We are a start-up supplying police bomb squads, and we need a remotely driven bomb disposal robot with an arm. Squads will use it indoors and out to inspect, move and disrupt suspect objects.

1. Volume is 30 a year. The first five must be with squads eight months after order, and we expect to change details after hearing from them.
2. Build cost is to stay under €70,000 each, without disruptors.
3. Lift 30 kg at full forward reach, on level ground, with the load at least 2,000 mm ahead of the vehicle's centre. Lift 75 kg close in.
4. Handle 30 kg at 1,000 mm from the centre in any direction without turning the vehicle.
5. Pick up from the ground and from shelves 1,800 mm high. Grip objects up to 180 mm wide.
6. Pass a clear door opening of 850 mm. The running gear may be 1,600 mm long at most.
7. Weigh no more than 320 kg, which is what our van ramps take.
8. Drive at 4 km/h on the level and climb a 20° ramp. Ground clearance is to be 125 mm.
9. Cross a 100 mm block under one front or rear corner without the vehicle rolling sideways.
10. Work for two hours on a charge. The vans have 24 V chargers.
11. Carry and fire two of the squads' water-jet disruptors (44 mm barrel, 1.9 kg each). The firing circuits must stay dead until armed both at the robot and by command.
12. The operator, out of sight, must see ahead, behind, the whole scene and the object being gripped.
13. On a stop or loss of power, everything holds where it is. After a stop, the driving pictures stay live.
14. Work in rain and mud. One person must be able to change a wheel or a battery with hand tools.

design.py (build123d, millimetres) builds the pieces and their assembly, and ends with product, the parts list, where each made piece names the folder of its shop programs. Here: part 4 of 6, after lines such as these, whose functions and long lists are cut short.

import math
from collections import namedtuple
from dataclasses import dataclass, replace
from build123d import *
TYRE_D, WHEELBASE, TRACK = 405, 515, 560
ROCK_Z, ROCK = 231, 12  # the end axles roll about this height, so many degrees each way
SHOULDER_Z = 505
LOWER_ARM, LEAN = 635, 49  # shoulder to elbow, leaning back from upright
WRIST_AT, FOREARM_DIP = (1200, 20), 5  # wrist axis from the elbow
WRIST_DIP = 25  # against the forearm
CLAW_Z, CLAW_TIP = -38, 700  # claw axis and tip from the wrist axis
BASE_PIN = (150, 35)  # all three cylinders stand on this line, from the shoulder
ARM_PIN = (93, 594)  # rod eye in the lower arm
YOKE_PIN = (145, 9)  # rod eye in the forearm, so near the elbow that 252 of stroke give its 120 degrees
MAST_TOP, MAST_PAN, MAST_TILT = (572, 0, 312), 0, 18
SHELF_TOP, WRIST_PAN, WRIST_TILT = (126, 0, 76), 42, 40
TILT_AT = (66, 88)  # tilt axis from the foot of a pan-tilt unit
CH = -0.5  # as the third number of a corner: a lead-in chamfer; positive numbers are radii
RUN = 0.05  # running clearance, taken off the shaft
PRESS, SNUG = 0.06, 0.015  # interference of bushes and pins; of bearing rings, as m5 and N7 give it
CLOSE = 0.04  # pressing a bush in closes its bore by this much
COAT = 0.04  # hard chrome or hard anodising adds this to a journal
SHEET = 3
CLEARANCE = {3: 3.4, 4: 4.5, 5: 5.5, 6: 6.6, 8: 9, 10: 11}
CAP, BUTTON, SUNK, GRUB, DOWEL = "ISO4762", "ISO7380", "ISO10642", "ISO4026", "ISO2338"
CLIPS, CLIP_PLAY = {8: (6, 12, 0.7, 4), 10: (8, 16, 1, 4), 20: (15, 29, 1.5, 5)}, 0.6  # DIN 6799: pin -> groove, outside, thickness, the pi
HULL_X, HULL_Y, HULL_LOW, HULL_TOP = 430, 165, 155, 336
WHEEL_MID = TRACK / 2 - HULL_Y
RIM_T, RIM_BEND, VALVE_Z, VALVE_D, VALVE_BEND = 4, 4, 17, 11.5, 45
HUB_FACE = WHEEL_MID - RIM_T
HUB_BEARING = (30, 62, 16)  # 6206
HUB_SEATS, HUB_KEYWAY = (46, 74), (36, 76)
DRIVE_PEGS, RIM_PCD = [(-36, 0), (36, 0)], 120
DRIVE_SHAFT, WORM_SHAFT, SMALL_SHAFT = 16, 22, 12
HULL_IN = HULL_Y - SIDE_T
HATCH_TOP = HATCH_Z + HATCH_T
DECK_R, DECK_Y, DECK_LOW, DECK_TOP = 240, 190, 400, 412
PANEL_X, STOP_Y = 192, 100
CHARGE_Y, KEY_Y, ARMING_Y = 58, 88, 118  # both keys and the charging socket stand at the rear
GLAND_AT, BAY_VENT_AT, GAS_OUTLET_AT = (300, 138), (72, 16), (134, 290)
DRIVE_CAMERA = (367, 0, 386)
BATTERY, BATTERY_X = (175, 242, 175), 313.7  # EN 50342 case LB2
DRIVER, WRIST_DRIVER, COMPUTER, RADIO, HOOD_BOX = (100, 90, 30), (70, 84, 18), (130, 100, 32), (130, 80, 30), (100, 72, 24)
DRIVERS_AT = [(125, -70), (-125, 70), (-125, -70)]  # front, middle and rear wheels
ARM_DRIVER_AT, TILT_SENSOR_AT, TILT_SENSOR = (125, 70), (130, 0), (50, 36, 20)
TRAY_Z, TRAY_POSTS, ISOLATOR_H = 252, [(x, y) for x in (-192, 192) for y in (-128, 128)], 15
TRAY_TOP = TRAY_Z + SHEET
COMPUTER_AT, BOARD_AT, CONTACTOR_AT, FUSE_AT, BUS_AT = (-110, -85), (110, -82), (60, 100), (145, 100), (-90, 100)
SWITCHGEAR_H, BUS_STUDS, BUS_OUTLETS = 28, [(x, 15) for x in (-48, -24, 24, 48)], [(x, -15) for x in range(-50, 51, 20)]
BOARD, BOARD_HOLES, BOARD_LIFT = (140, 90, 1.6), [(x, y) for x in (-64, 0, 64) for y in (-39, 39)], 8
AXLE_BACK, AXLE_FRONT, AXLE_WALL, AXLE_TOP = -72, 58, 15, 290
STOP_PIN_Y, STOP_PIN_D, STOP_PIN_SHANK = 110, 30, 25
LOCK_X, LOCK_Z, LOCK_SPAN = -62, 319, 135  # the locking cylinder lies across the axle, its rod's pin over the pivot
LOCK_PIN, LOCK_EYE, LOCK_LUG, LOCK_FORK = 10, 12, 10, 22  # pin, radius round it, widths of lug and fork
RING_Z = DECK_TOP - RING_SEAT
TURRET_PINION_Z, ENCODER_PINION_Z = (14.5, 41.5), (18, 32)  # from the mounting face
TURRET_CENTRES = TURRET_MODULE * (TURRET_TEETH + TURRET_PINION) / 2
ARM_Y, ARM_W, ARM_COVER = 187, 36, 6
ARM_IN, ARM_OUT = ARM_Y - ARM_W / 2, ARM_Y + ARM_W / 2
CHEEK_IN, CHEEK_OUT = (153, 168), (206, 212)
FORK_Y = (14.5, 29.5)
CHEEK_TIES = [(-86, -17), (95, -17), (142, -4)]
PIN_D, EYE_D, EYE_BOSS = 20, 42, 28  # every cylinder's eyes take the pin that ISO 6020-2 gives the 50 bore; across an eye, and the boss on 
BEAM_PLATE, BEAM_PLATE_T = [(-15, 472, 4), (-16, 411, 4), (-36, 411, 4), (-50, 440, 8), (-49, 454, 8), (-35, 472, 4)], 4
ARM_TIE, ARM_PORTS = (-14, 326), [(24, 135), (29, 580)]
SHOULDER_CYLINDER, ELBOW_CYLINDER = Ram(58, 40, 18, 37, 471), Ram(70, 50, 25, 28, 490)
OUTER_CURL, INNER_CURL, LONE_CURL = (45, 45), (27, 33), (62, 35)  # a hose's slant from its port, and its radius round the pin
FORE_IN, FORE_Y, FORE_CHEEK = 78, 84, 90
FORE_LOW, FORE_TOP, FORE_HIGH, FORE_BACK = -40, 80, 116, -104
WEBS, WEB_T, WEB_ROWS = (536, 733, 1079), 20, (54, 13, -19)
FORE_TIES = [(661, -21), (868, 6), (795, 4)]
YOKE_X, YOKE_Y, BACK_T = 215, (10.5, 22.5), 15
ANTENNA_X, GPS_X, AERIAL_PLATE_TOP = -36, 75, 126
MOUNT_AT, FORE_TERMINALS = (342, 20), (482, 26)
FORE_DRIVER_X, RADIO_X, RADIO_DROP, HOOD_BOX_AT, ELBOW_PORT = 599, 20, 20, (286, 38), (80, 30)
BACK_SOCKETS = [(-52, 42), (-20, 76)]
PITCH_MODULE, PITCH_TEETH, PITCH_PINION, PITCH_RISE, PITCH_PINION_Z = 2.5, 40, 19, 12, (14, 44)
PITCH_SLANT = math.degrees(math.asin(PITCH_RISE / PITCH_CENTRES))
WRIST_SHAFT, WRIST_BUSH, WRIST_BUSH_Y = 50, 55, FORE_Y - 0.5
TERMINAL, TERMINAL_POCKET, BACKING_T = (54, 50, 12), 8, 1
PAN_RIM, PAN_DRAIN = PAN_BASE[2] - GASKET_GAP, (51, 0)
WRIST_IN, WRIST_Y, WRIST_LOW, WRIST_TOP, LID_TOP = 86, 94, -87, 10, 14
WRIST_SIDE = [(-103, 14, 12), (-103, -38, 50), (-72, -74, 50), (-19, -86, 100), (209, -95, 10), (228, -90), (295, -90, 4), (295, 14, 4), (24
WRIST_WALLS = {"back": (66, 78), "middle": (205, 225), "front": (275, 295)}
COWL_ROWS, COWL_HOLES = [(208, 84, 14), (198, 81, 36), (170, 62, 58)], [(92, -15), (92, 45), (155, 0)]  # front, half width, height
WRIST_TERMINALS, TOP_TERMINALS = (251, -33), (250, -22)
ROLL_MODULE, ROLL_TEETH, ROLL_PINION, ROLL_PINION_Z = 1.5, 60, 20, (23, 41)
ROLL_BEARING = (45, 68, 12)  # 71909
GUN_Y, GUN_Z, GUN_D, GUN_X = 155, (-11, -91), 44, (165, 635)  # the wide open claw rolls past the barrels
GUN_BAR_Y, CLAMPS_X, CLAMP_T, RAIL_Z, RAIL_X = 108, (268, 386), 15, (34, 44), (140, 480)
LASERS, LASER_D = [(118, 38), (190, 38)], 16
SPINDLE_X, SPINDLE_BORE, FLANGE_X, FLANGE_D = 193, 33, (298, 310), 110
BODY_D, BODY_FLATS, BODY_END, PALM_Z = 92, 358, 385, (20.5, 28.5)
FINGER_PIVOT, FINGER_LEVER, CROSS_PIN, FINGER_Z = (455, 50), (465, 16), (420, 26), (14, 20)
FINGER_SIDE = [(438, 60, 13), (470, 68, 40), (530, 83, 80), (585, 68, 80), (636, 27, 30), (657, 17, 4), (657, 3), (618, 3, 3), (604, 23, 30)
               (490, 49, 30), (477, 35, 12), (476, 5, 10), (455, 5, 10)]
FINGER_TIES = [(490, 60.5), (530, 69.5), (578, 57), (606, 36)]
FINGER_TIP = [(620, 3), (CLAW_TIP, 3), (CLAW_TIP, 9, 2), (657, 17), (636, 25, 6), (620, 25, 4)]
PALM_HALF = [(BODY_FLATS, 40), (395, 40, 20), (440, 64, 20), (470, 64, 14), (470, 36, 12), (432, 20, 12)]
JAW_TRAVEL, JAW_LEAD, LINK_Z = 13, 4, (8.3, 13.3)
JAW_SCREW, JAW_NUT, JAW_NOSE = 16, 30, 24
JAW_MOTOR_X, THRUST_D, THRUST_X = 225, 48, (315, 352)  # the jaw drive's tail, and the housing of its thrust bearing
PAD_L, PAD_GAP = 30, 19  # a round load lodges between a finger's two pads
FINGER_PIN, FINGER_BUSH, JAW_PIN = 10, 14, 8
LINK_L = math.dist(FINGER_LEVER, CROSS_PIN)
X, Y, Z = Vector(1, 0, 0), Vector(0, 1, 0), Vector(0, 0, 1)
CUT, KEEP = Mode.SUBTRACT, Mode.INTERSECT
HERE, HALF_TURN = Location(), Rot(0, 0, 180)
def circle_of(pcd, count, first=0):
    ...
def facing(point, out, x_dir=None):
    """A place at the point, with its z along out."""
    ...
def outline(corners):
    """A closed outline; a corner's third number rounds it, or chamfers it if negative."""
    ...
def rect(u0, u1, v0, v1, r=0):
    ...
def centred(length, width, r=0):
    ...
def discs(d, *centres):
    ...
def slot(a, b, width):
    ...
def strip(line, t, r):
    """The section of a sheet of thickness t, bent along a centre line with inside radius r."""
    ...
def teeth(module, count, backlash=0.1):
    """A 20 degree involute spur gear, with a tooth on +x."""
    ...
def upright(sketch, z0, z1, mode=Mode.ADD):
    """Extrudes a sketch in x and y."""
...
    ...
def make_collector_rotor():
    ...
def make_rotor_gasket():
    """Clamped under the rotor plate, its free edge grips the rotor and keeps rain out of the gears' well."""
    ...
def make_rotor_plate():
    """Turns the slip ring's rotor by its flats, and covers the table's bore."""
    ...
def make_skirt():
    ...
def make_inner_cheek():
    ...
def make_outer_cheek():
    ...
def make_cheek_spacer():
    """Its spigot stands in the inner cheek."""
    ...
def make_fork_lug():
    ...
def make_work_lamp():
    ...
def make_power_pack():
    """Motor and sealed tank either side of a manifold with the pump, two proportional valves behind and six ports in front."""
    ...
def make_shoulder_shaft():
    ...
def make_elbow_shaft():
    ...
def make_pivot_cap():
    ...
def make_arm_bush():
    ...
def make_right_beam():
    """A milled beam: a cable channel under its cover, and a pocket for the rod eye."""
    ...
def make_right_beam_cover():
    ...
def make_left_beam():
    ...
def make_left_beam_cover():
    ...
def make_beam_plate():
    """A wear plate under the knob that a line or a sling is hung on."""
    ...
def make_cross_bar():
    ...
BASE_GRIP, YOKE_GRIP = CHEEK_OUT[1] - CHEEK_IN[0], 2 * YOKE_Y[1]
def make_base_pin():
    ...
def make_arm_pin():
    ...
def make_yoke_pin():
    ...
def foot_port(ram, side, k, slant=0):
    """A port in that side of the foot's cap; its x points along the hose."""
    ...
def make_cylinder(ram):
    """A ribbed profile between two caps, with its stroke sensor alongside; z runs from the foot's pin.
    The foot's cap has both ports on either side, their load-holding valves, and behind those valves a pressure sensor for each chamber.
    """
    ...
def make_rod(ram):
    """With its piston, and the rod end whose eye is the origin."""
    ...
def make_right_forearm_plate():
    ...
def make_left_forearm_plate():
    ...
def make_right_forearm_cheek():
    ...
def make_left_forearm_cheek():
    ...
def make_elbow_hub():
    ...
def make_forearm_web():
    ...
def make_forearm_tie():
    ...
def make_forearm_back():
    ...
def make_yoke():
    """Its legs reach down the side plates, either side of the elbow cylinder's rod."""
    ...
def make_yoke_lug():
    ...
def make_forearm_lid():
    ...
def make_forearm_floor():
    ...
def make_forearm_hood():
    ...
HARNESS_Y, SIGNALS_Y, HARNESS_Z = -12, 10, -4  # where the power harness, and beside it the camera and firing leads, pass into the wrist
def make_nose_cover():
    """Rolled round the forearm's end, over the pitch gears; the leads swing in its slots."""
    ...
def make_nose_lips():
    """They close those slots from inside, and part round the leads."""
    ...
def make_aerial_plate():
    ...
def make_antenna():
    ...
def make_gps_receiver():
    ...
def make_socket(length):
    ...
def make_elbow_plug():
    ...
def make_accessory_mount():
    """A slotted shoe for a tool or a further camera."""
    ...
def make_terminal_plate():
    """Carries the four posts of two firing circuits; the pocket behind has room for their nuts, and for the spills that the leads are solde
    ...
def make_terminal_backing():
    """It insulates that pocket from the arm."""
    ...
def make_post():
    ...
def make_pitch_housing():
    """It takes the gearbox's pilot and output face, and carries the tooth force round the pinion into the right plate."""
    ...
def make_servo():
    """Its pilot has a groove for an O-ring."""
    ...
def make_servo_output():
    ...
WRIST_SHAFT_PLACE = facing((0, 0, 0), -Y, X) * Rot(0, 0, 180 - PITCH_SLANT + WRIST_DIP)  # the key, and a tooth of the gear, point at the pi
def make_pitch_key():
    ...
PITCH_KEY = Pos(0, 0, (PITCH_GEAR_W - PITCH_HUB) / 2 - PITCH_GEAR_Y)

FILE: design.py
def make_wrist_shaft():
    r, spigot = (WRIST_SHAFT - RUN - COAT) / 2, (14 - RUN - COAT) / 2
    with BuildPart() as shaft:
        half = [(r, WRIST_IN, -1), (spigot, WRIST_IN), (spigot, WRIST_Y - 0.5, CH), (0, WRIST_Y - 0.5)]
        turned(half + [(c[0], -c[1], *c[2:]) for c in half[::-1]])
        add(PITCH_KEY * make_pitch_key(), mode=CUT)
        tap(WRIST_SHAFT_SCREWS.at(WRIST_SHAFT_PLACE.inverse()))
    return shaft.part


def wrist_plate(side):
    y0, y1 = sorted((side * WRIST_IN, side * WRIST_Y))
    with BuildPart() as plate:
        across(outline(WRIST_SIDE), y0, y1)
        for y, out in ((y0, -Y), (y1, Y)):
            seat(14, 8, (0, y, 0), out)
        clear(WRIST_SCREWS, WRIST_KNOBS, WRIST_SHAFT_SCREWS)
        ream(WRIST_DOWELS)
        if side < 0:
            across(discs(14, WRIST_TERMINALS), y0, y1, CUT)
            tap(replace(TERMINAL_SCREWS, length=20).at(WRIST_TERMINAL_PLACES[0]))
        else:
            tap(GUN_BAR_SCREWS)
    return plate.part


def make_right_wrist_plate():
    return wrist_plate(-1)


def make_left_wrist_plate():
    return wrist_plate(1)


CAMERA_PORT, SIGHT_PORT, FLOOR_PORT, CLAW_CAMERA = (244, -66), (244, 45), (194, 20), (WALL_X["front"], 20)


def make_wrist_back():
    with BuildPart() as wall:
        along(rect(-WRIST_IN, WRIST_IN, WRIST_LOW, SHELF_TOP[2] - 8), *WRIST_WALLS["back"])
        along(discs(12, (HARNESS_Y, HARNESS_Z)), *WRIST_WALLS["back"], CUT)
        along(discs(16, (SIGNALS_Y, HARNESS_Z)), *WRIST_WALLS["back"], CUT)
        tap(WRIST_SCREWS, WRIST_KNOBS, WRIST_FLOOR_SCREWS, SHELF_SCREWS)
    return wall.part


def bearing_wall(name, out):
    x0, x1 = WRIST_WALLS[name]
    along(rect(-WRIST_IN, WRIST_IN, WRIST_LOW, WRIST_TOP), x0, x1)
    along(discs(62, (0, CLAW_Z)), x0, x1, CUT)
    seat(ROLL_BEARING[1] - 0.01, ROLL_BEARING[2], (x1 if out > 0 else x0, 0, CLAW_Z), X * out)  # M7, for a thin ring
    tap(WRIST_SCREWS, WRIST_LID_SCREWS, WRIST_FLOOR_SCREWS)
    ream(WRIST_DOWELS)


def make_wrist_middle():
    with BuildPart() as wall:
        bearing_wall("middle", -1)
        seat(25, 20, ROLL_MOTOR.position, -X)
        along(discs(14, (-54, -12), (-54, -62), (45, -3)), *WRIST_WALLS["middle"], CUT)
        clear(ROLL_MOTOR_SCREWS, sink=6)
        tap(SLIP_SCREW)
    return wall.part


def make_wrist_front():
    with BuildPart() as wall:
        bearing_wall("front", 1)
        upright(discs(6, CLAW_CAMERA), WRIST_LOW, WRIST_LOW + 13, CUT)
    return wall.part


def make_wrist_tie():
    return make_tie(16, 2 * WRIST_IN, 6, 17)


def make_wrist_lid():
    with BuildPart() as lid:
        upright(rect(WRIST_WALLS["back"][1] + 0.3, WRIST_WALLS["front"][1], 0.3 - WRIST_IN, WRIST_IN - 0.3, 1), WRIST_TOP, LID_TOP)
        upright(discs(14, TOP_TERMINALS, CAMERA_PORT, SIGHT_PORT), WRIST_TOP, LID_TOP, CUT)
        upright(rect(104, 142, -62, 30, 8), WRIST_TOP, LID_TOP, CUT)
        clear(WRIST_LID_SCREWS)
        tap(TERMINAL_SCREWS.at(WRIST_TERMINAL_PLACES[1]), COWL_SCREWS)
    return lid.part


def make_wrist_cowl():
    """A printed hump, walled all round and bedded on the lid, that closes the opening over the driver's plugs."""
    back, low = WRIST_WALLS["back"][1] + 0.5, LID_TOP
    with BuildPart() as cowl:
        loft([Plane.XY.offset(z) * outline([(back, -y), (x, -y, 18), (x, y, 18), (back, y)]) for x, y, z in COWL_ROWS], ruled=True)
        loft([Plane.XY.offset(min(z, COWL_ROWS[-1][2] - 3)) * outline([(back + 3, 4 - y), (x - 4, 4 - y, 14), (x - 4, y - 4, 14), (back + 3, y - 4)]) for x, y, z in COWL_ROWS], ruled=True, mode=CUT)
        upright(discs(12, *COWL_HOLES), low, COWL_ROWS[-1][2] - 1)
        clear(COWL_SCREWS, sink=4)
    return cowl.part


def make_wrist_floor():
    with BuildPart() as floor:
        upright(rect(WRIST_WALLS["back"][0], WRIST_WALLS["front"][1], 0.3 - WRIST_IN, WRIST_IN - 0.3, 1), WRIST_LOW - SHEET, WRIST_LOW)
        upright(discs(CLEARANCE[6], CLAW_CAMERA), WRIST_LOW - SHEET, WRIST_LOW, CUT)
        upright(discs(14, FLOOR_PORT), WRIST_LOW - SHEET, WRIST_LOW, CUT)
        clear(WRIST_FLOOR_SCREWS, WRIST_DRIVER_SCREWS)
    return floor.part


def make_camera_shelf():
    with BuildPart() as shelf:
        upright(rect(WRIST_WALLS["back"][0], SHELF_TOP[0] + PAN_DRAIN[0] - 3, -44, 44, 4), SHELF_TOP[2] - 8, SHELF_TOP[2])
        clear(SHELF_SCREWS)
        tap(PAN_BASE_SCREWS.at(Pos(SHELF_TOP)))
    return shelf.part


def make_knob():
    with BuildPart() as knob:
        turned([(0, -20), (3, -20, CH), (3, 0), (7, 0), (7, 3), (12, 3, CH), (12, 11, 3), (0, 11)])
    return knob.part


def make_claw_camera():
    with BuildPart() as camera:
        turned([(0, 11), (3, 11), (3, 0), (11, 0), (11, -8), (8, -10), (8, -26), (0, -26)])
        across(rect(-16, 22, -50, -20, 5), -19, 19)
        along(discs(18, (0, -35)), 22, 40)
        upright(discs(16, (4, -8)), -60, -50)
    return camera.part


def make_roll_motor():
    with BuildPart() as motor:
        turned([(0, -116), (18, -116, 2), (18, -96), (20, -96), (20, -50), (21, -50), (21, 0), ((25 - RUN) / 2, 0), ((25 - RUN) / 2, 18), (0, 18)])
        shaft_room(SMALL_SHAFT, -10, 18)
        upright(discs(4, *ROLL_HOLES), -9, 0, CUT)
    return motor.part


def make_roll_motor_shaft():
    with BuildPart() as shaft:
        keyed_shaft(SMALL_SHAFT, -10, ROLL_PINION_Z)
    return shaft.part


def make_roll_pinion():
    return make_pinion(ROLL_MODULE, ROLL_PINION, SMALL_SHAFT, *ROLL_PINION_Z)


ROLL_HUB = (WRIST_WALLS["middle"][0] + ROLL_BEARING[2], WRIST_WALLS["front"][1] - ROLL_BEARING[2])
ROLL_GEAR_X, ROLL_GEAR_BORE = (229, 245), ROLL_BEARING[0] + 2 * RUN  # it slides over a bearing's journal


def make_roll_gear():
    """Its long hub lies between the two bearings with 0.3 to spare, so that the locknut sets their preload."""
    with BuildPart() as gear:
        upright(teeth(ROLL_MODULE, ROLL_TEETH), *ROLL_GEAR_X)
        upright(discs(50), *ROLL_GEAR_X, CUT)
        sleeve(ROLL_GEAR_BORE, 56, ROLL_HUB[0] + 0.3, ROLL_HUB[1])
        keyway(ROLL_BEARING[0], *ROLL_HUB)
    return gear.part


def make_roll_key():
    return make_key(ROLL_BEARING[0], 6, 28)


def make_slip_ring():
    """The brush housing, with its torque arm."""
    wall = WRIST_WALLS["middle"][0]
    with BuildPart() as ring:
        upright(discs(44), 162, SPINDLE_X - 3)
        upright(slot((0, 0), (SLIP_ARM, 0), 12), wall - 20, SPINDLE_X - 3)
        upright(discs(12, (SLIP_ARM, 0)), wall - 20, wall)
        upright(discs(CLEARANCE[4], (SLIP_ARM, 0)), wall - 20, wall, CUT)
        upright(discs(20 + 2 * RUN), 166, SPINDLE_X, CUT)
    return ring.part


def make_slip_ring_rotor():
    spigot = (SPINDLE_BORE - RUN) / 2
    with BuildPart() as rotor:
        turned([(0, 166), (10, 166), (10, SPINDLE_X - 2), (19, SPINDLE_X - 2), (19, SPINDLE_X), (spigot, SPINDLE_X), (spigot, SPINDLE_X + 14, CH), (0, SPINDLE_X + 14)])
    return rotor.part


def make_gun_bar():
    with BuildPart() as bar:
        across(rect(228, CLAMPS_X[1] + 12, -71, -31, 4), WRIST_Y, GUN_BAR_Y)
        clear(GUN_BAR_SCREWS, sink=7)
        tap(replace(CLAMP_BOLTS, length=90).at(*(Pos(x, 0, 0) for x in CLAMPS_X)))
    return bar.part


def make_clamp_base():
    with BuildPart() as base:
        along(outline([(GUN_BAR_Y, -131, 10), (GUN_Y - 0.5, -131), (GUN_Y - 0.5, RAIL_Z[0]), (GUN_BAR_Y, RAIL_Z[0])]), -CLAMP_T / 2, CLAMP_T / 2)
        along(discs(GUN_D, *grid([GUN_Y], GUN_Z)), -CLAMP_T / 2, CLAMP_T / 2, CUT)
        clear(CLAMP_BOLTS)
        tap(CLAMP_SCREWS, RAIL_SCREWS)
    return base.part


def make_clamp_cap():
    y0, y1, y2 = GUN_Y + 0.5, GUN_Y + 12, GUN_Y + 28
    with BuildPart() as cap:
        along(outline([(y0, -131), (y1, -131, 1), (y1, -114, 7), (y2, -104, 8), (y2, 2, 8), (y1, 12, 7), (y1, 29, 1), (y0, 29)]), -CLAMP_T / 2, CLAMP_T / 2)
        along(discs(GUN_D, *grid([GUN_Y], GUN_Z)), -CLAMP_T / 2, CLAMP_T / 2, CUT)
        clear(CLAMP_BOLTS, CLAMP_SCREWS)
    return cap.part


def make_disruptor():
    """Its outside only: breech cap, barrel and nozzle."""
    r, length = GUN_D / 2, GUN_X[1] - GUN_X[0]
    with BuildPart() as barrel:
        turned([(0, 0), (12, 0), (12, 8), (24, 8, 3), (24, 40), (r, 42), (r, length - 150), (24, length - 148), (24, length - 118), (r - 1, length - 116), (r - 1, length - 90),
                (15, length, 1.5), (10, length), (10, length - 40), (0, length - 40)])
    return barrel.part


def make_sight_rail():
    with BuildPart() as rail:
        upright(outline([(RAIL_X[0], GUN_BAR_Y, 3), (RAIL_X[1], GUN_BAR_Y), (RAIL_X[1], 160), (445, 160, 8), (425, 144, 10), (RAIL_X[0], 144, 3)]), *RAIL_Z)
        upright(slot((RAIL_X[0] + 15, 133), (RAIL_X[1] - 35, 133), 13), RAIL_Z[1] - 4, RAIL_Z[1], CUT)
        clear(RAIL_SCREWS.at(*(Pos(x, 0, 0) for x in CLAMPS_X)))
        tap(SIGHT_SCREWS)
    return rail.part


def make_sight_block():
    with BuildPart() as block:
        along(rect(104, 204, 24, 52, 6), RAIL_X[1], RAIL_X[1] + 20)
        for y, z in LASERS:
            seat(LASER_D, 20, (RAIL_X[1] + 20, y, z), X)
        clear(SIGHT_SCREWS)
        tap(VISOR_SCREWS, LASER_GRUBS)
    return block.part


def make_sight_visor():
    with BuildPart() as visor:
        upright(outline([(462, 180, 4), (478, 156, 4), (520, 156, 4), (530, 208, 4), (462, 200, 4)]), 52, 52 + SHEET)
        clear(VISOR_SCREWS)
    return visor.part


def make_laser():
    with BuildPart() as laser:
        turned([(0, -19), (LASER_D / 2, -19, CH), (LASER_D / 2, 0), (10, 0), (10, 34, 2), (4, 34), (4, 31), (0, 31)])
    return laser.part


# ================================================================ Claw
ROLL_KEY = Pos(0, 0, 240)


def make_spindle():
    """Hollow for the jaw drive, with an M45 x 1.5 thread for the locknut."""
    r, journal, bore, shoulder = ROLL_BEARING[0] / 2, (ROLL_BEARING[0] + SNUG) / 2, SPINDLE_BORE / 2, WRIST_WALLS["front"][1]
    with BuildPart() as spindle:
        turned([(bore, SPINDLE_X, CH), (r, SPINDLE_X, -1), (r, 204.5), (r - 1.2, 204.5), (r - 1.2, 207.5), (journal, 207.5), (journal, shoulder), (25, shoulder), (25, FLANGE_X[0]),
                (FLANGE_D / 2, FLANGE_X[0], CH), (FLANGE_D / 2, FLANGE_X[1], -2), ((THRUST_D - RUN) / 2, FLANGE_X[1]), ((THRUST_D - RUN) / 2, FLANGE_X[1] + 4, CH), (16, FLANGE_X[1] + 4, CH),
                (16, SPINDLE_X + 19), (bore, SPINDLE_X + 17)])
        add(ROLL_KEY * make_roll_key(), mode=CUT)
        clear(FLANGE_SCREWS.at(CLAW_AXIS.inverse()), sink=6.5)
        tap(FLANGE_RIM_SCREWS)
    return spindle.part


def make_claw_body():
    """A grip pulls the jaw drive's thrust bearing against the shoulder in its bore."""
    with BuildPart() as body:
        turned([(THRUST_D / 2, FLANGE_X[1], CH), (BODY_D / 2, FLANGE_X[1], CH), (BODY_D / 2, BODY_END, -2), (16, BODY_END, CH), (16, THRUST_X[1]), (THRUST_D / 2, THRUST_X[1])])
        for s in (-1, 1):
            upright(rect(-BODY_D, BODY_D, s * PALM_Z[0], s * BODY_D), BODY_FLATS, BODY_END, CUT)
        clear(JAW_MOTOR_SCREWS.at(CLAW_AXIS.inverse()))
        tap(*(s.at(CLAW_AXIS.inverse()) for s in (FLANGE_SCREWS, PALM_SCREWS)))
    return body.part


def make_jaw_motor():
    """Motor and planetary gear, and the housing of the screw's double thrust bearing."""
    r, (back, face) = (THRUST_D - RUN) / 2, THRUST_X
    with BuildPart() as motor:
        turned([(0, JAW_MOTOR_X), (15, JAW_MOTOR_X, 1), (15, back), (r, back, CH), (r, face, -1), (0, face)])
        upright(discs(JAW_SCREW + 2 * RUN), face - 20, face, CUT)
        upright(discs(4, *JAW_MOTOR_HOLES), face - 9, face, CUT)
    return motor.part


def make_jaw_screw():
    with BuildPart() as screw:
        turned([(0, THRUST_X[1] - 20), (JAW_SCREW / 2, THRUST_X[1] - 20), (JAW_SCREW / 2, 445, CH), (0, 445)])
    return screw.part


def make_jaw_nut():
    """With the pads shut it can travel on into the claw's body, to squeeze them."""
    face, bore = CROSS_PIN[0] - 8, JAW_SCREW / 2 + RUN
    with BuildPart() as nut:
        turned([(bore, face - 34), (JAW_NUT / 2, face - 34, CH), (JAW_NUT / 2, face), (JAW_NOSE / 2, face), (JAW_NOSE / 2, face + 14, CH), (bore, face + 14)])
    return nut.part


def make_crosshead():
    with BuildPart() as head:
        upright(slot((0, -CROSS_PIN[1]), (0, CROSS_PIN[1]), 16), -8, 8)
        upright(centred(16, 32), -16, 16)
        along(discs(JAW_NOSE), -8, 8, CUT)  # M24 x 1 for the ball nut
        for s in (-1, 1):
            seat(JAW_PIN, 16, (0, s * CROSS_PIN[1], 8), Z)
    return head.part


def make_jaw_link():
    with BuildPart() as link:
        upright(slot((0, 0), (LINK_L, 0), 15), 0, LINK_Z[1] - LINK_Z[0])
        upright(discs(JAW_PIN, (0, 0), (LINK_L, 0)), 0, LINK_Z[1] - LINK_Z[0], CUT)
    return link.part


def make_palm_plate():
    with BuildPart() as palm:
        upright(outline(PALM_HALF + [(c[0], -c[1], *c[2:]) for c in PALM_HALF[::-1]]), *PALM_Z)
        for s in (-1, 1):
            seat(FINGER_PIN, 8, (FINGER_PIVOT[0], s * FINGER_PIVOT[1], PALM_Z[1]), Z)
        clear(PALM_SCREWS)
    return palm.part


def make_finger_plate():
    with BuildPart() as finger:
        upright(outline(FINGER_SIDE), *FINGER_Z)
        seat(FINGER_BUSH, 6, (*FINGER_PIVOT, FINGER_Z[1]), Z)
        seat(JAW_PIN, 6, (*FINGER_LEVER, FINGER_Z[1]), Z)
        clear(FINGER_SCREWS, HOOK_SCREWS)
    return finger.part


def make_finger_bush():
    """In a steel plate its bore closes by all its interference; the pin is that much thinner."""
    with BuildPart() as bush:
        sleeve(FINGER_PIN, FINGER_BUSH + CLOSE, *FINGER_Z)
    return bush.part


def make_finger_spacer():
    return make_tie(12, 2 * FINGER_Z[0], 5, FINGER_Z[0])


def make_finger_tip():
    with BuildPart() as tip:
        upright(outline(FINGER_TIP), -FINGER_Z[0], FINGER_Z[0])
        upright(discs(5, *TIP_HOLES), -FINGER_Z[0], FINGER_Z[0], CUT)
    return tip.part


def make_finger_pad():
    with BuildPart() as pad:
        across(rect(CLAW_TIP - PAD_L, CLAW_TIP, 0.5 - FINGER_Z[0], FINGER_Z[0] - 0.5, 2), 0, FINGER_TIP[0][1])
    return pad.part


HOOK_LINE = [(-8, SHEET / 2), (14, SHEET / 2), (14, 32)]


def make_ripping_hook():
    """A tooth under the right finger, for tearing bags open."""
    span = math.dist(*FINGER_TIES[2:])
    with BuildPart() as hook:
        along(strip(HOOK_LINE, SHEET, SHEET), -8, span + 8)
        across(outline([(-8, -1), (span + 8, -1), (span + 8, 14), (span + 2, 27, 2), (span - 12, 27, 3), (-8, 12)]), -10, 20, KEEP)
        upright(discs(CLEARANCE[5], (0, 0), (span, 0)), 0, SHEET, CUT)
    return hook.part


def make_finger_pin():
    return make_pin(FINGER_PIN, 2 * PALM_Z[1], RUN + CLOSE)


def make_crosshead_pin():
    return make_pin(JAW_PIN, 2 * LINK_Z[1])


def make_lever_pin():
    return make_pin(JAW_PIN, 2 * FINGER_Z[1])


# ================================================================ Where the links stand
Link = namedtuple("Link", "body place")


def point(link, *local):
    return (link.place * Pos(*local)).position


def way(link, local):
    return point(link, *local) - point(link, 0, 0, 0)


def shifted(link, place, body=None):
    return Link(body or link.body, link.place * place)


hull = Link("hull", HERE)
ENDS = {"front": hull, "rear": shifted(hull, HALF_TURN)}
AXLES = {end: shifted(link, Pos(WHEELBASE, 0, 0), f"{end} axle") for end, link in ENDS.items()}
HUBS = {"front right": shifted(AXLES["front"], RIGHT_HUB), "front left": shifted(AXLES["front"], HALF_TURN * RIGHT_HUB),
        "middle right": shifted(hull, RIGHT_HUB * Rot(0, 0, 90)), "middle left": shifted(hull, HALF_TURN * RIGHT_HUB),
        "rear right": shifted(AXLES["rear"], HALF_TURN * RIGHT_HUB * Rot(0, 0, -90)), "rear left": shifted(AXLES["rear"], RIGHT_HUB)}
MOTOR_TURNS = {"middle left": -90, "rear right": 90}  # the end motors' sockets face up, the middle ones' back
WHEELS = {name: shifted(link, HERE, f"{name} wheel") for name, link in HUBS.items()}
LOCKS = {end: shifted(axle, LOCK_PLACE, f"{end} lock cylinder") for end, axle in AXLES.items()}
LOCK_RODS = {end: shifted(lock, Pos(0, 0, LOCK_SPAN), f"{end} lock rod") for end, lock in LOCKS.items()}
LOCK_FORKS = {link.body: link for links in (LOCKS, LOCK_RODS) for link in links.values()}
turret = Link("turret", Pos(0, 0, SHOULDER_Z))
turret_pinion = Link("turret pinion", Pos(TURRET_MOTOR.position))
encoder_pinion = Link("encoder pinion", Pos(TURRET_CENTRES, 0, DECK_LOW))
lower_arm = shifted(turret, Rot(0, -LEAN, 0), "lower arm")
forearm = shifted(lower_arm, Location((0, 0, LOWER_ARM), (0, LEAN + FOREARM_DIP, 0)), "forearm")
pitch_pinion = shifted(forearm, PITCH_MOTOR * Rot(0, 0, -PITCH_SLANT), "pitch pinion")
wrist = shifted(forearm, Location((WRIST_AT[0], 0, WRIST_AT[1]), (0, WRIST_DIP, 0)), "wrist")
roll_axis = shifted(wrist, Pos(0, 0, CLAW_Z) * CLAW_AXIS)
roll_pinion = shifted(wrist, ROLL_MOTOR * Rot(0, 0, 180 / ROLL_PINION), "roll pinion")
claw = shifted(wrist, Pos(0, 0, CLAW_Z), "claw")
jaw_screw, jaw_nut = shifted(claw, HERE, "jaw screw"), shifted(claw, HERE, "jaw nut")
OVER = Rot(180, 0, 0)
FINGERS = {"left": shifted(claw, HERE, "left finger"), "right": shifted(claw, OVER, "right finger")}
JAW_LINKS = {side: shifted(link, HERE, f"{side} links") for side, link in FINGERS.items()}
CYLINDER_ENDS = {"right": (point(turret, BASE_PIN[0], -ARM_Y, BASE_PIN[1]), point(lower_arm, ARM_PIN[0], -ARM_Y, ARM_PIN[1]), lower_arm),
                 "left": (point(turret, BASE_PIN[0], ARM_Y, BASE_PIN[1]), point(lower_arm, ARM_PIN[0], ARM_Y, ARM_PIN[1]), lower_arm),
                 "elbow": (point(turret, BASE_PIN[0], 0, BASE_PIN[1]), point(forearm, YOKE_PIN[0], 0, YOKE_PIN[1]), forearm)}
CYLINDERS = {name: Link(f"{name} cylinder", facing(foot, eye - foot, Y.cross(eye - foot))) for name, (foot, eye, _) in CYLINDER_ENDS.items()}
RODS = {name: shifted(CYLINDERS[name], Pos(0, 0, (eye - foot).length), f"{name} rod") for name, (foot, eye, _) in CYLINDER_ENDS.items()}
RAMS = {"right": SHOULDER_CYLINDER, "left": SHOULDER_CYLINDER, "elbow": ELBOW_CYLINDER}
Hose = namedtuple("Hose", "cylinder side port pack_side level slant radius")
HOSES = [Hose("right", 1, 0, -1, 0, *OUTER_CURL), Hose("right", 1, 1, -1, 1, *INNER_CURL), Hose("left", -1, 0, 1, 0, *OUTER_CURL), Hose("left", -1, 1, 1, 1, *INNER_CURL),
         Hose("elbow", -1, 0, -1, 2, *LONE_CURL), Hose("elbow", 1, 1, 1, 2, *INNER_CURL)]
FED_PORTS = {h: shifted(CYLINDERS[h.cylinder], foot_port(RAMS[h.cylinder], h.side, h.port, h.slant)) for h in HOSES}
SPARE_PORTS = {h: shifted(CYLINDERS[h.cylinder], foot_port(RAMS[h.cylinder], -h.side, h.port)) for h in HOSES}
HEADS = {"mast": shifted(forearm, Pos(MAST_TOP)), "wrist": shifted(wrist, Pos(SHELF_TOP))}
PANS = {name: shifted(HEADS[name], Rot(0, 0, pan), f"{name} pan") for name, pan in (("mast", MAST_PAN), ("wrist", WRIST_PAN))}
TILTS = {name: shifted(PANS[name], Location((TILT_AT[0], 0, TILT_AT[1]), (0, tilt, 0)), f"{name} camera") for name, tilt in (("mast", MAST_TILT), ("wrist", WRIST_TILT))}
DRIVE_CAMERAS = {end: shifted(link, Pos(DRIVE_CAMERA)) for end, link in ENDS.items()}
CAMERAS = TILTS | DRIVE_CAMERAS

TERMINALS = {"forearm": shifted(forearm, FORE_TERMINAL_PLACE), "side": shifted(wrist, WRIST_TERMINAL_PLACES[0]), "top": shifted(wrist, WRIST_TERMINAL_PLACES[1])}
WORM_ENDS = {"turret": shifted(turret_pinion, Pos(0, 0, TURRET_PINION_Z[1])), "pitch": shifted(pitch_pinion, Pos(0, 0, PITCH_PINION_Z[1]))}
SMALL_ENDS = {"encoder": shifted(encoder_pinion, Pos(0, 0, ENCODER_PINION_Z[1])), "roll": shifted(roll_pinion, Pos(0, 0, ROLL_PINION_Z[1]))}
BASE_PINS = on_y(-CHEEK_OUT[1], -1, [BASE_PIN]) + on_y(CHEEK_OUT[1], 1, [BASE_PIN]) + on_y(-FORK_Y[1], -1, [BASE_PIN])
ARM_PINS = on_y(-ARM_OUT, -1, [ARM_PIN]) + on_y(ARM_OUT, 1, [ARM_PIN])
YOKE_PINS = on_y(-YOKE_Y[1], -1, [YOKE_PIN])

Copy = namedtuple("Copy", "name link place")
COPIES, FASTENERS = {}, {}


def fit(name, piece, links, *spots):
    """Copies of a piece: one at each spot on each link."""
    made = []
    for link in [links] if isinstance(links, Link) else links.values():
        for spot in spots or [HERE]:
            copies = COPIES.setdefault(name, [])
            copies.append(Copy(f"{name}-{len(copies) + 1}", link, link.place * spot))
            made.append(link.place * spot * piece)
    return made


def fasten(name, screws, links, finish="stainless steel"):
    FASTENERS[name] = {"bought": f"{screws.standard} M{screws.d}x{screws.length}", "finish": finish}
    if screws.standard == DOWEL:
        return fit(name, make_dowel(screws), links, *(spot * up(-screws.length) for spot in screws.spots))
    return fit(name, make_screw(screws), links, *screws.spots)


def clips(pins, d, grip):
    return [pin * Pos(0, 0, -grip - CLIP_PLAY - 0.02 - CLIPS[d][2]) for pin in pins]


def only(links, *names):
    return {name: links[name] for name in names}


def up(z):
    return Pos(0, 0, z)


DARK = "blackened steel"

if __name__ == "__main__":
    ring_inner, ring_outer, km6 = make_race(HUB_BEARING, False), make_race(HUB_BEARING, True), make_locknut(30, 45, 7)
    worm_motor, servo, servo_output, driver = make_worm_motor(), make_servo(), make_servo_output(), make_box(DRIVER)
    wheel_motor, hood_box, key_switch = make_wheel_motor(), make_box(HOOD_BOX), make_key_switch()
    roll_seats = [up(WRIST_WALLS["middle"][0]), up(ROLL_HUB[1])]
    link_slant = math.degrees(math.atan2(FINGER_LEVER[1] - CROSS_PIN[1], FINGER_LEVER[0] - CROSS_PIN[0]))
    assembly = Compound(children=[
        *fit("Hull side", make_hull_side(), ENDS),  # Hull side
        *fit("Hull end", make_hull_end(), ENDS),  # Hull end
        *fit("Bulkhead", make_bulkhead(), ENDS),  # Bulkhead
        *fit("Floor", make_floor(), hull),  # Floor
        *fasten("End screw", END_SCREWS, ENDS),  # End screw
        *fasten("End dowel", END_DOWELS, ENDS, DARK),  # End dowel
        *fasten("Bulkhead screw", BULKHEAD_SCREWS, ENDS),  # Bulkhead screw
        *fasten("Floor screw", FLOOR_SCREWS, hull),  # Floor screw
        *fit("Bay end", make_bay_end(), ENDS),  # Bay end
        *fasten("Bay screw", BAY_SCREWS, ENDS, DARK),  # Bay screw
        *fit("Switch pod", make_switch_pod(), ENDS),  # Switch pod
        *fasten("Pod screw", POD_SCREWS, ENDS, DARK),  # Pod screw
        *fit("Battery", make_battery(), ENDS, Pos(BATTERY_X, 0, HULL_LOW)),  # Battery
        *fit("Gas outlet", make_gas_outlet(), ENDS, *on_x(HULL_X, 1, [GAS_OUTLET_AT])),  # Gas outlet
        *fit("Battery stop", make_battery_stop(), ENDS),  # Battery stop
        *fasten("Battery stop screw", STOP_SCREWS, ENDS),  # Battery stop screw
        *fit("Strap pad", make_strap_pad(), ENDS, *STRAP_PADS),  # Strap pad
        *fit("Battery strap", make_battery_strap(), ENDS),  # Battery strap
        *fasten("Strap screw", STRAP_SCREWS, ENDS),  # Strap screw
        *fit("Wheel driver", driver, hull, *on_z(HULL_LOW, 1, DRIVERS_AT)),  # Wheel driver
        *fit("Arm driver", driver, hull, Pos(*ARM_DRIVER_AT, HULL_LOW)),  # Arm driver
        *fasten("Hull driver screw", DRIVER_SCREWS, hull),  # Hull driver screw
        *fit("Tilt sensor", make_tilt_sensor(), hull, Pos(*TILT_SENSOR_AT, HULL_LOW)),  # Tilt sensor
        *fasten("Tilt sensor screw", TILT_SENSOR_SCREWS, hull),  # Tilt sensor screw
        *fit("Tray post", make_tray_post(), hull, *on_z((HULL_LOW + TRAY_Z - ISOLATOR_H) / 2, 1, TRAY_POSTS)),  # Tray post
        *fasten("Post screw", POST_SCREWS, hull),  # Post screw
        *fit("Isolator", make_isolator(), hull, *on_z(TRAY_Z - ISOLATOR_H, 1, TRAY_POSTS)),  # Isolator
        *fit("Tray", make_tray(), hull),  # Tray
        *fasten("Tray screw", TRAY_SCREWS, hull),  # Tray screw
        *fit("Computer", make_box(COMPUTER), hull, Pos(*COMPUTER_AT, TRAY_TOP)),  # Computer
        *fasten("Computer screw", COMPUTER_SCREWS, hull),  # Computer screw
        *fit("Contactor", make_switchgear((64, 60), GEAR_FEET), hull, Pos(*CONTACTOR_AT, TRAY_TOP)),  # Contactor
        *fit("Main fuse", make_switchgear((76, 30), [*GEAR_FEET, (0, 0)]), hull, Pos(*FUSE_AT, TRAY_TOP)),  # Main fuse
        *fit("Bus block", make_switchgear((120, 56), BUS_STUDS, BUS_OUTLETS), hull, Pos(*BUS_AT, TRAY_TOP)),  # Bus block
        *fasten("Switchgear screw", SWITCHGEAR_SCREWS, hull),  # Switchgear screw
        *fit("Standoff", make_standoff(3, 5.5, BOARD_LIFT), hull, *(Pos(*BOARD_AT) * spot for spot in on_z(TRAY_TOP, 1, BOARD_HOLES))),  # Standoff
        *fit("Power board", make_power_board(), hull, Pos(*BOARD_AT, TRAY_TOP + BOARD_LIFT)),  # Power board
        *fasten("Board screw", BOARD_SCREWS, hull),  # Board screw
        *fit("Deck", make_deck(), hull),  # Deck
        *fasten("Deck screw", DECK_SCREWS, hull),  # Deck screw
        *fasten("Deck corner screw", DECK_CORNER_SCREWS, hull),  # Deck corner screw
        *fit("Stop button", make_stop_button(), hull, Pos(PANEL_X, STOP_Y, DECK_TOP)),  # Stop button
        *fit("Key switch", key_switch, hull, HALF_TURN * Pos(PANEL_X, KEY_Y, DECK_TOP)),  # Key switch
        *fit("Arming key", key_switch, hull, HALF_TURN * Pos(PANEL_X, ARMING_Y, DECK_TOP)),  # Arming key
        *fit("Charging socket", make_socket(28), hull, HALF_TURN * Pos(PANEL_X, CHARGE_Y, DECK_TOP)),  # Charging socket
        *fit("Vent", make_vent(), ENDS, BAY_VENT, HATCH_VENT),  # Vent
        *fit("Vent cowl", make_vent_cowl(), ENDS, HATCH_VENT),  # Vent cowl
        *fasten("Vent cowl screw", VENT_COWL_SCREWS.at(HATCH_VENT), ENDS, DARK),  # Vent cowl screw
        *fit("Mudguard", make_mudguard(), ENDS),  # Mudguard
        *fasten("Mudguard screw", FLAP_SCREWS, hull, DARK),  # Mudguard screw
        *fit("Hatch gasket", make_hatch_gasket(), ENDS),  # Hatch gasket
        *fit("Hatch", make_hatch(), ENDS),  # Hatch
        *fit("Hatch screw", make_shoulder_screw(HATCH_SCREWS), ENDS, *HATCH_SCREWS.spots),  # Hatch screw
        *fit("Hatch gland", make_gland(12, 6), ENDS, Pos(*GLAND_AT, HATCH_TOP)),  # Hatch gland
        *fit("Camera guard", make_camera_guard(), ENDS),  # Camera guard
        *fasten("Guard stud", GUARD_STUDS, ENDS),  # Guard stud
        *fit("Guard nut", make_nyloc(5), ENDS, *on_z(HATCH_TOP + SHEET, 1, GUARD_HOLES)),  # Guard nut
        *fit("Camera shoe", make_camera_shoe(), DRIVE_CAMERAS),  # Camera shoe
        *fasten("Shoe screw", SHOE_SCREWS, DRIVE_CAMERAS),  # Shoe screw

        *fit("Axle pivot", make_axle_pivot(), ENDS, PIVOT_PLACE),  # Axle pivot
        *fasten("Pivot screw", PIVOT_SCREWS.at(PIVOT_PLACE), ENDS),  # Pivot screw
        *fit("Thrust washer", make_thrust_washer(), ENDS, PIVOT_PLACE * up(PIVOT_END)),  # Thrust washer
        *fit("Pivot locknut", km6, ENDS, PIVOT_PLACE * up(PIVOT_END + 4) * OVER),  # Pivot locknut
        *fit("Stop pin", make_stop_pin(), ENDS, *on_x(HULL_X, 1, grid((-STOP_PIN_Y, STOP_PIN_Y), [ROCK_Z]))),  # Stop pin
        *fit("Lock anchor", make_lock_anchor(), ENDS),  # Lock anchor
        *fasten("Anchor dowel", ANCHOR_DOWEL, ENDS),  # Anchor dowel
        *fasten("Anchor screw", ANCHOR_SCREWS, ENDS),  # Anchor screw
        *fit("Axle lock", make_axle_lock(), LOCKS),  # Axle lock
        *fit("Lock rod", make_lock_rod(), LOCK_RODS),  # Lock rod
        *fit("Lock pin", make_lock_pin(), LOCK_FORKS, lock_pin := facing((LOCK_FORK / 2, 0, 0), X, Y)),  # Lock pin
        *fit("Lock clip", make_clip(LOCK_PIN), LOCK_FORKS, *clips([lock_pin], LOCK_PIN, LOCK_FORK)),  # Lock clip
        *fit("Axle back", make_axle_back(), AXLES),  # Axle back
        *fit("Axle front", make_axle_front(), AXLES),  # Axle front
        *fit("Axle bush", make_axle_bush(), AXLES, facing((AXLE_BACK, 0, ROCK_Z), -X), facing((AXLE_FRONT, 0, ROCK_Z), X)),  # Axle bush
        *fit("Axle cheek", make_axle_cheek(), AXLES, HERE, Pos(0, HULL_Y + HULL_IN, 0)),  # Axle cheek
        *fasten("Axle screw", AXLE_SCREWS, AXLES),  # Axle screw
        *fasten("Axle dowel", AXLE_DOWELS, AXLES, DARK),  # Axle dowel
        *fit("Axle lid", make_axle_lid(), AXLES),  # Axle lid
        *fit("Axle floor", make_axle_floor(), AXLES),  # Axle floor
        *fit("Axle gland", make_gland(12, 3), AXLES, Pos(*LOCK_GLAND_AT, AXLE_TOP + SHEET)),  # Axle gland
        *fit("Gland nut", make_thin_nut(12, 15, 3), AXLES, Pos(*LOCK_GLAND_AT, AXLE_TOP) * OVER),  # Gland nut
        *fasten("Axle lid screw", AXLE_LID_SCREWS, AXLES, DARK),  # Axle lid screw
        *fit("Axle nose", make_axle_nose(), AXLES),  # Axle nose
        *fasten("Nose screw", NOSE_SCREWS, AXLES),  # Nose screw

        *(motor for name, hub in HUBS.items() for motor in fit("Wheel motor", wheel_motor, hub, Rot(0, 0, MOTOR_TURNS.get(name, 0)))),  # Wheel motor
        *fit("Wheel motor shaft", make_wheel_motor_shaft(), WHEELS),  # Wheel motor shaft
        *fit("Hub carrier", make_hub_carrier(), HUBS),  # Hub carrier
        *fasten("Carrier screw", CARRIER_SCREWS, HUBS),  # Carrier screw
        *fit("Hub bearing outer", ring_outer, HUBS, *map(up, HUB_SEATS)),  # Hub bearing outer
        *fit("Hub bearing inner", ring_inner, WHEELS, *map(up, HUB_SEATS)),  # Hub bearing inner
        *fit("Hub seal", make_hub_seal(), HUBS, up(91)),  # Hub seal
        *fit("Hub spacer", make_hub_spacer(), WHEELS, up(HUB_SEATS[0] + HUB_BEARING[2])),  # Hub spacer
        *fit("Hub shaft", make_hub_shaft(), WHEELS),  # Hub shaft
        *fit("Hub locknut", km6, WHEELS, up(HUB_SEATS[0])),  # Hub locknut
        *fit("Inner rim", make_inner_rim(), WHEELS, up(WHEEL_MID) * OVER),  # Inner rim
        *fit("Outer rim", make_outer_rim(), WHEELS, up(WHEEL_MID) * HALF_TURN),  # Outer rim
        *fit("Valve", make_valve(), WHEELS, up(WHEEL_MID) * HALF_TURN * VALVE),  # Valve
        *fit("Tyre", make_tyre(), WHEELS, up(WHEEL_MID)),  # Tyre
        *fasten("Rim screw", RIM_SCREWS.at(up(WHEEL_MID)), WHEELS),  # Rim screw
        *fit("Rim nut", make_nyloc(4), WHEELS, *on_z(HUB_FACE, -1, circle_of(RIM_PCD, 6))),  # Rim nut
        *fasten("Drive peg", PEG_SCREWS, WHEELS),  # Drive peg
        *fit("Hub cap", make_hub_cap(), WHEELS, up(WHEEL_MID + RIM_T)),  # Hub cap

        *fit("Slewing ring outer", make_slewing_outer(), hull, up(RING_Z)),  # Slewing ring outer
        *fit("Slewing ring inner", make_slewing_inner(), shifted(hull, HERE, "turret"), up(RING_Z)),  # Slewing ring inner
        *fasten("Ring screw", RING_SCREWS, hull),  # Ring screw
        *fit("Turret motor", worm_motor, hull, TURRET_MOTOR),  # Turret motor
        *fasten("Turret motor screw", TURRET_MOTOR_SCREWS, hull),  # Turret motor screw
        *fit("Turret motor shaft", make_worm_motor_shaft(TURRET_PINION_Z), turret_pinion),  # Turret motor shaft
        *fit("Turret pinion", make_turret_pinion(), turret_pinion),  # Turret pinion
        *fit("Worm shaft washer", make_end_washer(WORM_SHAFT), WORM_ENDS),  # Worm shaft washer
        *fasten("Worm shaft screw", SHAFT_SCREWS[WORM_SHAFT], WORM_ENDS),  # Worm shaft screw
        *fit("Turret encoder", make_encoder(), hull, encoder_pinion.place),  # Turret encoder
        *fasten("Encoder screw", ENCODER_SCREWS, hull),  # Encoder screw
        *fit("Encoder shaft", make_encoder_shaft(), encoder_pinion),  # Encoder shaft
        *fit("Encoder pinion", make_encoder_pinion(), encoder_pinion),  # Encoder pinion
        *fit("Pinion washer", make_end_washer(SMALL_SHAFT), SMALL_ENDS),  # Pinion washer
        *fasten("Pinion screw", SHAFT_SCREWS[SMALL_SHAFT], SMALL_ENDS),  # Pinion screw
        *fit("Turret table", make_turret_table(), turret),  # Turret table
        *fasten("Table screw", TABLE_SCREWS, turret),  # Table screw
        *fit("Turret gear", make_turret_gear(), turret),  # Turret gear
        *fasten("Gear screw", GEAR_SCREWS, turret),  # Gear screw
        *fit("Turret slip ring", make_collector(), hull),  # Turret slip ring
        *fasten("Stator screw", COLLECTOR_SCREWS, hull),  # Stator screw
        *fit("Turret slip ring rotor", make_collector_rotor(), turret),  # Turret slip ring rotor
        *fit("Rotor gasket", make_rotor_gasket(), turret),  # Rotor gasket
        *fit("Rotor plate", make_rotor_plate(), turret),  # Rotor plate
        *fasten("Rotor screw", ROTOR_SCREWS, turret, DARK),  # Rotor screw
        *fit("Skirt", make_skirt(), turret),  # Skirt
        *fasten("Skirt screw", SKIRT_SCREWS, turret, DARK),  # Skirt screw
        *fit("Inner cheek", make_inner_cheek(), turret, HERE, Pos(0, sum(CHEEK_IN), 0)),  # Inner cheek
        *fasten("Cheek screw", CHEEK_SCREWS, turret),  # Cheek screw
        *fit("Fork lug", make_fork_lug(), turret, HERE, Pos(0, sum(FORK_Y), 0)),  # Fork lug
        *fasten("Lug screw", LUG_SCREWS, turret),  # Lug screw
        *fasten("Turret dowel", TURRET_DOWELS, turret),  # Turret dowel
        *fit("Outer cheek", make_outer_cheek(), turret, HERE, Pos(0, sum(CHEEK_OUT), 0)),  # Outer cheek
        *fit("Cheek spacer", make_cheek_spacer(), turret, *on_y(-CHEEK_IN[1], -1, CHEEK_TIES), *on_y(CHEEK_IN[1], 1, CHEEK_TIES)),  # Cheek spacer
        *fasten("Tie screw", TIE_SCREWS, turret, DARK),  # Tie screw
        *fit("Shoulder shaft", make_shoulder_shaft(), turret, Rot(90, 0, 0)),  # Shoulder shaft
        *fit("Pivot cap", cap := make_pivot_cap(), turret, *(shoulder_caps := on_y(-CHEEK_OUT[1], -1, [(0, 0)]) + on_y(CHEEK_OUT[1], 1, [(0, 0)]))),  # Pivot cap
        *fasten("Cap screw", CAP_SCREW.at(*shoulder_caps), turret),  # Cap screw
        *fit("Work lamp", make_work_lamp(), turret, LAMP_PLACE),  # Work lamp
        *fasten("Lamp screw", LAMP_SCREWS.at(LAMP_PLACE), turret, DARK),  # Lamp screw
        *fit("Power pack", make_power_pack(), turret),  # Power pack
        *fasten("Pack screw", PACK_SCREWS, turret, DARK),  # Pack screw
        *fit("Banjo", banjo := make_banjo(), turret, *PACK_PORTS.values()),  # Banjo
        *fit("Base pin", make_base_pin(), turret, *BASE_PINS),  # Base pin
        *fit("Pin clip", clip := make_clip(PIN_D), turret, *clips(BASE_PINS, PIN_D, BASE_GRIP)),  # Pin clip

        *fit("Right beam", make_right_beam(), lower_arm),  # Right beam
        *fit("Left beam", make_left_beam(), lower_arm),  # Left beam
        *fit("Right beam cover", make_right_beam_cover(), lower_arm),  # Right beam cover
        *fit("Left beam cover", make_left_beam_cover(), lower_arm),  # Left beam cover
        *fasten("Beam screw", ARM_SCREWS, lower_arm),  # Beam screw
        *fit("Beam plate", make_beam_plate(), lower_arm, HERE, Pos(0, 2 * ARM_OUT + BEAM_PLATE_T, 0)),  # Beam plate
        *fasten("Beam bolt", ARM_BOLTS, lower_arm),  # Beam bolt
        *fit("Knob", knob := make_knob(), lower_arm, *ARM_KNOBS.spots),  # Knob
        *fit("Arm bush", make_arm_bush(), lower_arm, *(spot for s in (-1, 1) for spot in on_y(s * (ARM_IN + 1.2), -s, grid([0], (0, LOWER_ARM))))),  # Arm bush
        *fit("Arm grommet", grommet := make_grommet(20, 6, 16), lower_arm, *on_y(-ARM_IN, 1, ARM_PORTS), *on_y(ARM_IN, -1, ARM_PORTS)),  # Arm grommet
        *fit("Cross bar", make_cross_bar(), lower_arm, *on_y(0, 1, [ARM_TIE])),  # Cross bar
        *fasten("Cross screw", CROSS_SCREWS, lower_arm),  # Cross screw
        *fit("Arm pin", make_arm_pin(), lower_arm, *ARM_PINS),  # Arm pin
        *fit("Pin clip", clip, lower_arm, *clips(ARM_PINS, PIN_D, ARM_W)),  # Pin clip
        *fit("Shoulder cylinder", make_cylinder(SHOULDER_CYLINDER), only(CYLINDERS, "right", "left")),  # Shoulder cylinder
        *fit("Shoulder rod", make_rod(SHOULDER_CYLINDER), only(RODS, "right", "left")),  # Shoulder rod
        *fit("Elbow cylinder", make_cylinder(ELBOW_CYLINDER), CYLINDERS["elbow"]),  # Elbow cylinder
        *fit("Elbow rod", make_rod(ELBOW_CYLINDER), RODS["elbow"]),  # Elbow rod
        *fit("Banjo", banjo, FED_PORTS),  # Banjo
        *fit("Port plug", make_port_plug(), SPARE_PORTS),  # Port plug

        *fit("Right forearm plate", make_right_forearm_plate(), forearm),  # Right forearm plate
        *fit("Left forearm plate", make_left_forearm_plate(), forearm),  # Left forearm plate
        *fit("Right forearm cheek", make_right_forearm_cheek(), forearm),  # Right forearm cheek
        *fit("Left forearm cheek", make_left_forearm_cheek(), forearm),  # Left forearm cheek

        *fasten("Forearm cheek screw", FORE_CHEEK_SCREWS, forearm),  # Forearm cheek screw
        *fit("Arm grommet", grommet, forearm, *on_y(-FORE_CHEEK, -1, [ELBOW_PORT, FORE_TERMINALS]), *on_y(FORE_CHEEK, 1, [ELBOW_PORT])),  # Arm grommet
        *fit("Forearm web", make_forearm_web(), forearm, *(Pos(x, 0, 0) for x in WEBS)),  # Forearm web
        *fit("Forearm tie", make_forearm_tie(), forearm, *on_y(0, 1, FORE_TIES)),  # Forearm tie
        *fasten("Forearm screw", FORE_SCREWS, forearm),  # Forearm screw
        *fasten("Forearm cap screw", FORE_CAP_SCREWS, forearm),  # Forearm cap screw
        *fit("Forearm back", make_forearm_back(), forearm),  # Forearm back
        *fasten("Back screw", BACK_SCREWS, forearm, DARK),  # Back screw
        *fit("Tether socket", make_socket(62), forearm, *on_x(FORE_BACK, -1, BACK_SOCKETS[:1])),  # Tether socket
        *fit("Accessory socket", make_socket(48), forearm, *on_x(FORE_BACK, -1, BACK_SOCKETS[1:])),  # Accessory socket
        *fit("Yoke", make_yoke(), forearm),  # Yoke
        *fasten("Yoke screw", YOKE_SCREWS, forearm, "zinc steel"),  # Yoke screw
        *fasten("Yoke dowel", YOKE_DOWELS, forearm, DARK),  # Yoke dowel
        *fit("Yoke lug", make_yoke_lug(), forearm, HERE, Pos(0, sum(YOKE_Y), 0)),  # Yoke lug
        *fasten("Yoke lug screw", YOKE_LUG_SCREWS, forearm, "zinc steel"),  # Yoke lug screw
        *fit("Yoke pin", make_yoke_pin(), forearm, *YOKE_PINS),  # Yoke pin
        *fit("Pin clip", clip, forearm, *clips(YOKE_PINS, PIN_D, YOKE_GRIP)),  # Pin clip
        *fit("Elbow hub", make_elbow_hub(), forearm, *ELBOW_HUBS),  # Elbow hub
        *fasten("Elbow hub screw", HUB_SCREWS.at(*ELBOW_HUBS), forearm, DARK),  # Elbow hub screw
        *fasten("Elbow set screw", HUB_GRUB.at(*ELBOW_HUBS), forearm),  # Elbow set screw
        *fit("Elbow shaft", make_elbow_shaft(), forearm, Rot(90, 0, 0)),  # Elbow shaft
        *fit("Pivot cap", cap, forearm, *(elbow_caps := on_y(-CHEEK_OUT[0], -1, [(0, 0)]) + on_y(CHEEK_OUT[0], 1, [(0, 0)]))),  # Pivot cap
        *fasten("Cap screw", CAP_SCREW.at(*elbow_caps), forearm),  # Cap screw
        *fit("Forearm lid", make_forearm_lid(), forearm),  # Forearm lid
        *fit("Forearm floor", make_forearm_floor(), forearm),  # Forearm floor
        *fasten("Lid screw", LID_SCREWS, forearm, DARK),  # Lid screw
        *fit("Forearm hood", make_forearm_hood(), forearm),  # Forearm hood
        *fasten("Hood screw", HOOD_SCREWS, forearm),  # Hood screw
        *fit("Nose cover", make_nose_cover(), forearm),  # Nose cover
        *fit("Nose lips", make_nose_lips(), forearm),  # Nose lips
        *fasten("Nose cover screw", NOSE_COVER_SCREWS, forearm, DARK),  # Nose cover screw
        *fit("Arm driver", driver, forearm, FORE_DRIVER),  # Arm driver
        *fasten("Driver screw", FORE_DRIVER_SCREWS, forearm),  # Driver screw
        *fit("Radio", make_box(RADIO), forearm, RADIO_PLACE),  # Radio
        *fasten("Radio screw", RADIO_SCREWS, forearm),  # Radio screw
        *fit("Radio standoff", make_standoff(4, 7, RADIO_DROP), forearm, *(RADIO_PLACE * spot for spot in on_z(0, -1, box_holes(RADIO)))),  # Radio standoff
        *fit("Firing unit", hood_box, forearm, FIRING_PLACE),  # Firing unit
        *fit("Video encoder", hood_box, forearm, VIDEO_PLACE),  # Video encoder
        *fasten("Hood box screw", HOOD_BOX_SCREWS, forearm, DARK),  # Hood box screw
        *fit("Aerial plate", make_aerial_plate(), forearm),  # Aerial plate
        *fasten("Aerial screw", AERIAL_SCREWS, forearm),  # Aerial screw
        *fit("Antenna", make_antenna(), forearm, Pos(ANTENNA_X, 0, AERIAL_PLATE_TOP)),  # Antenna
        *fit("GPS receiver", make_gps_receiver(), forearm, Pos(GPS_X, 0, AERIAL_PLATE_TOP)),  # GPS receiver
        *fit("Elbow plug", plug := make_elbow_plug(), forearm, *HOOD_PLUGS),  # Elbow plug
        *fit("Plug nut", make_thin_nut(12, 18, 6), forearm, *(spot * up(-SHEET - 6) for spot in HOOD_PLUGS)),  # Plug nut
        *fit("Accessory mount", make_accessory_mount(), forearm, *MOUNTS),  # Accessory mount
        *fasten("Mount screw", MOUNT_SCREWS.at(*MOUNTS), forearm),  # Mount screw
        *fasten("Accessory screw", RAIL_STUDS.at(*MOUNTS), forearm),  # Accessory screw
        *fit("Terminal plate", make_terminal_plate(), TERMINALS),  # Terminal plate
        *fit("Terminal backing", make_terminal_backing(), TERMINALS),  # Terminal backing
        *fasten("Terminal screw", TERMINAL_SCREWS, TERMINALS),  # Terminal screw
        *fit("Red post", post := make_post(), TERMINALS, *on_z(TERMINAL[2], 1, TERMINAL_POSTS[1::2])),  # Red post
        *fit("Return post", post, TERMINALS, *on_z(TERMINAL[2], 1, TERMINAL_POSTS[::2])),  # Return post
        *fit("Post nut", make_thin_nut(5, 8, 2.7), TERMINALS, *on_z(TERMINAL_POCKET, -1, TERMINAL_POSTS)),  # Post nut
        *fit("Pitch motor", worm_motor, forearm, PITCH_MOTOR),  # Pitch motor
        *fasten("Pitch motor screw", PITCH_MOTOR_SCREWS, forearm),  # Pitch motor screw
        *fit("Pitch housing", make_pitch_housing(), forearm, PITCH_MOTOR),  # Pitch housing
        *fasten("Pitch output screw", OUTPUT_SCREWS.at(PITCH_MOTOR), forearm),  # Pitch output screw
        *fasten("Pitch housing screw", HOUSING_SCREWS.at(PITCH_MOTOR), forearm, DARK),  # Pitch housing screw
        *fasten("Pitch housing dowel", HOUSING_DOWELS.at(PITCH_MOTOR), forearm, DARK),  # Pitch housing dowel
        *fit("Pitch motor shaft", make_worm_motor_shaft(PITCH_PINION_Z), pitch_pinion),  # Pitch motor shaft
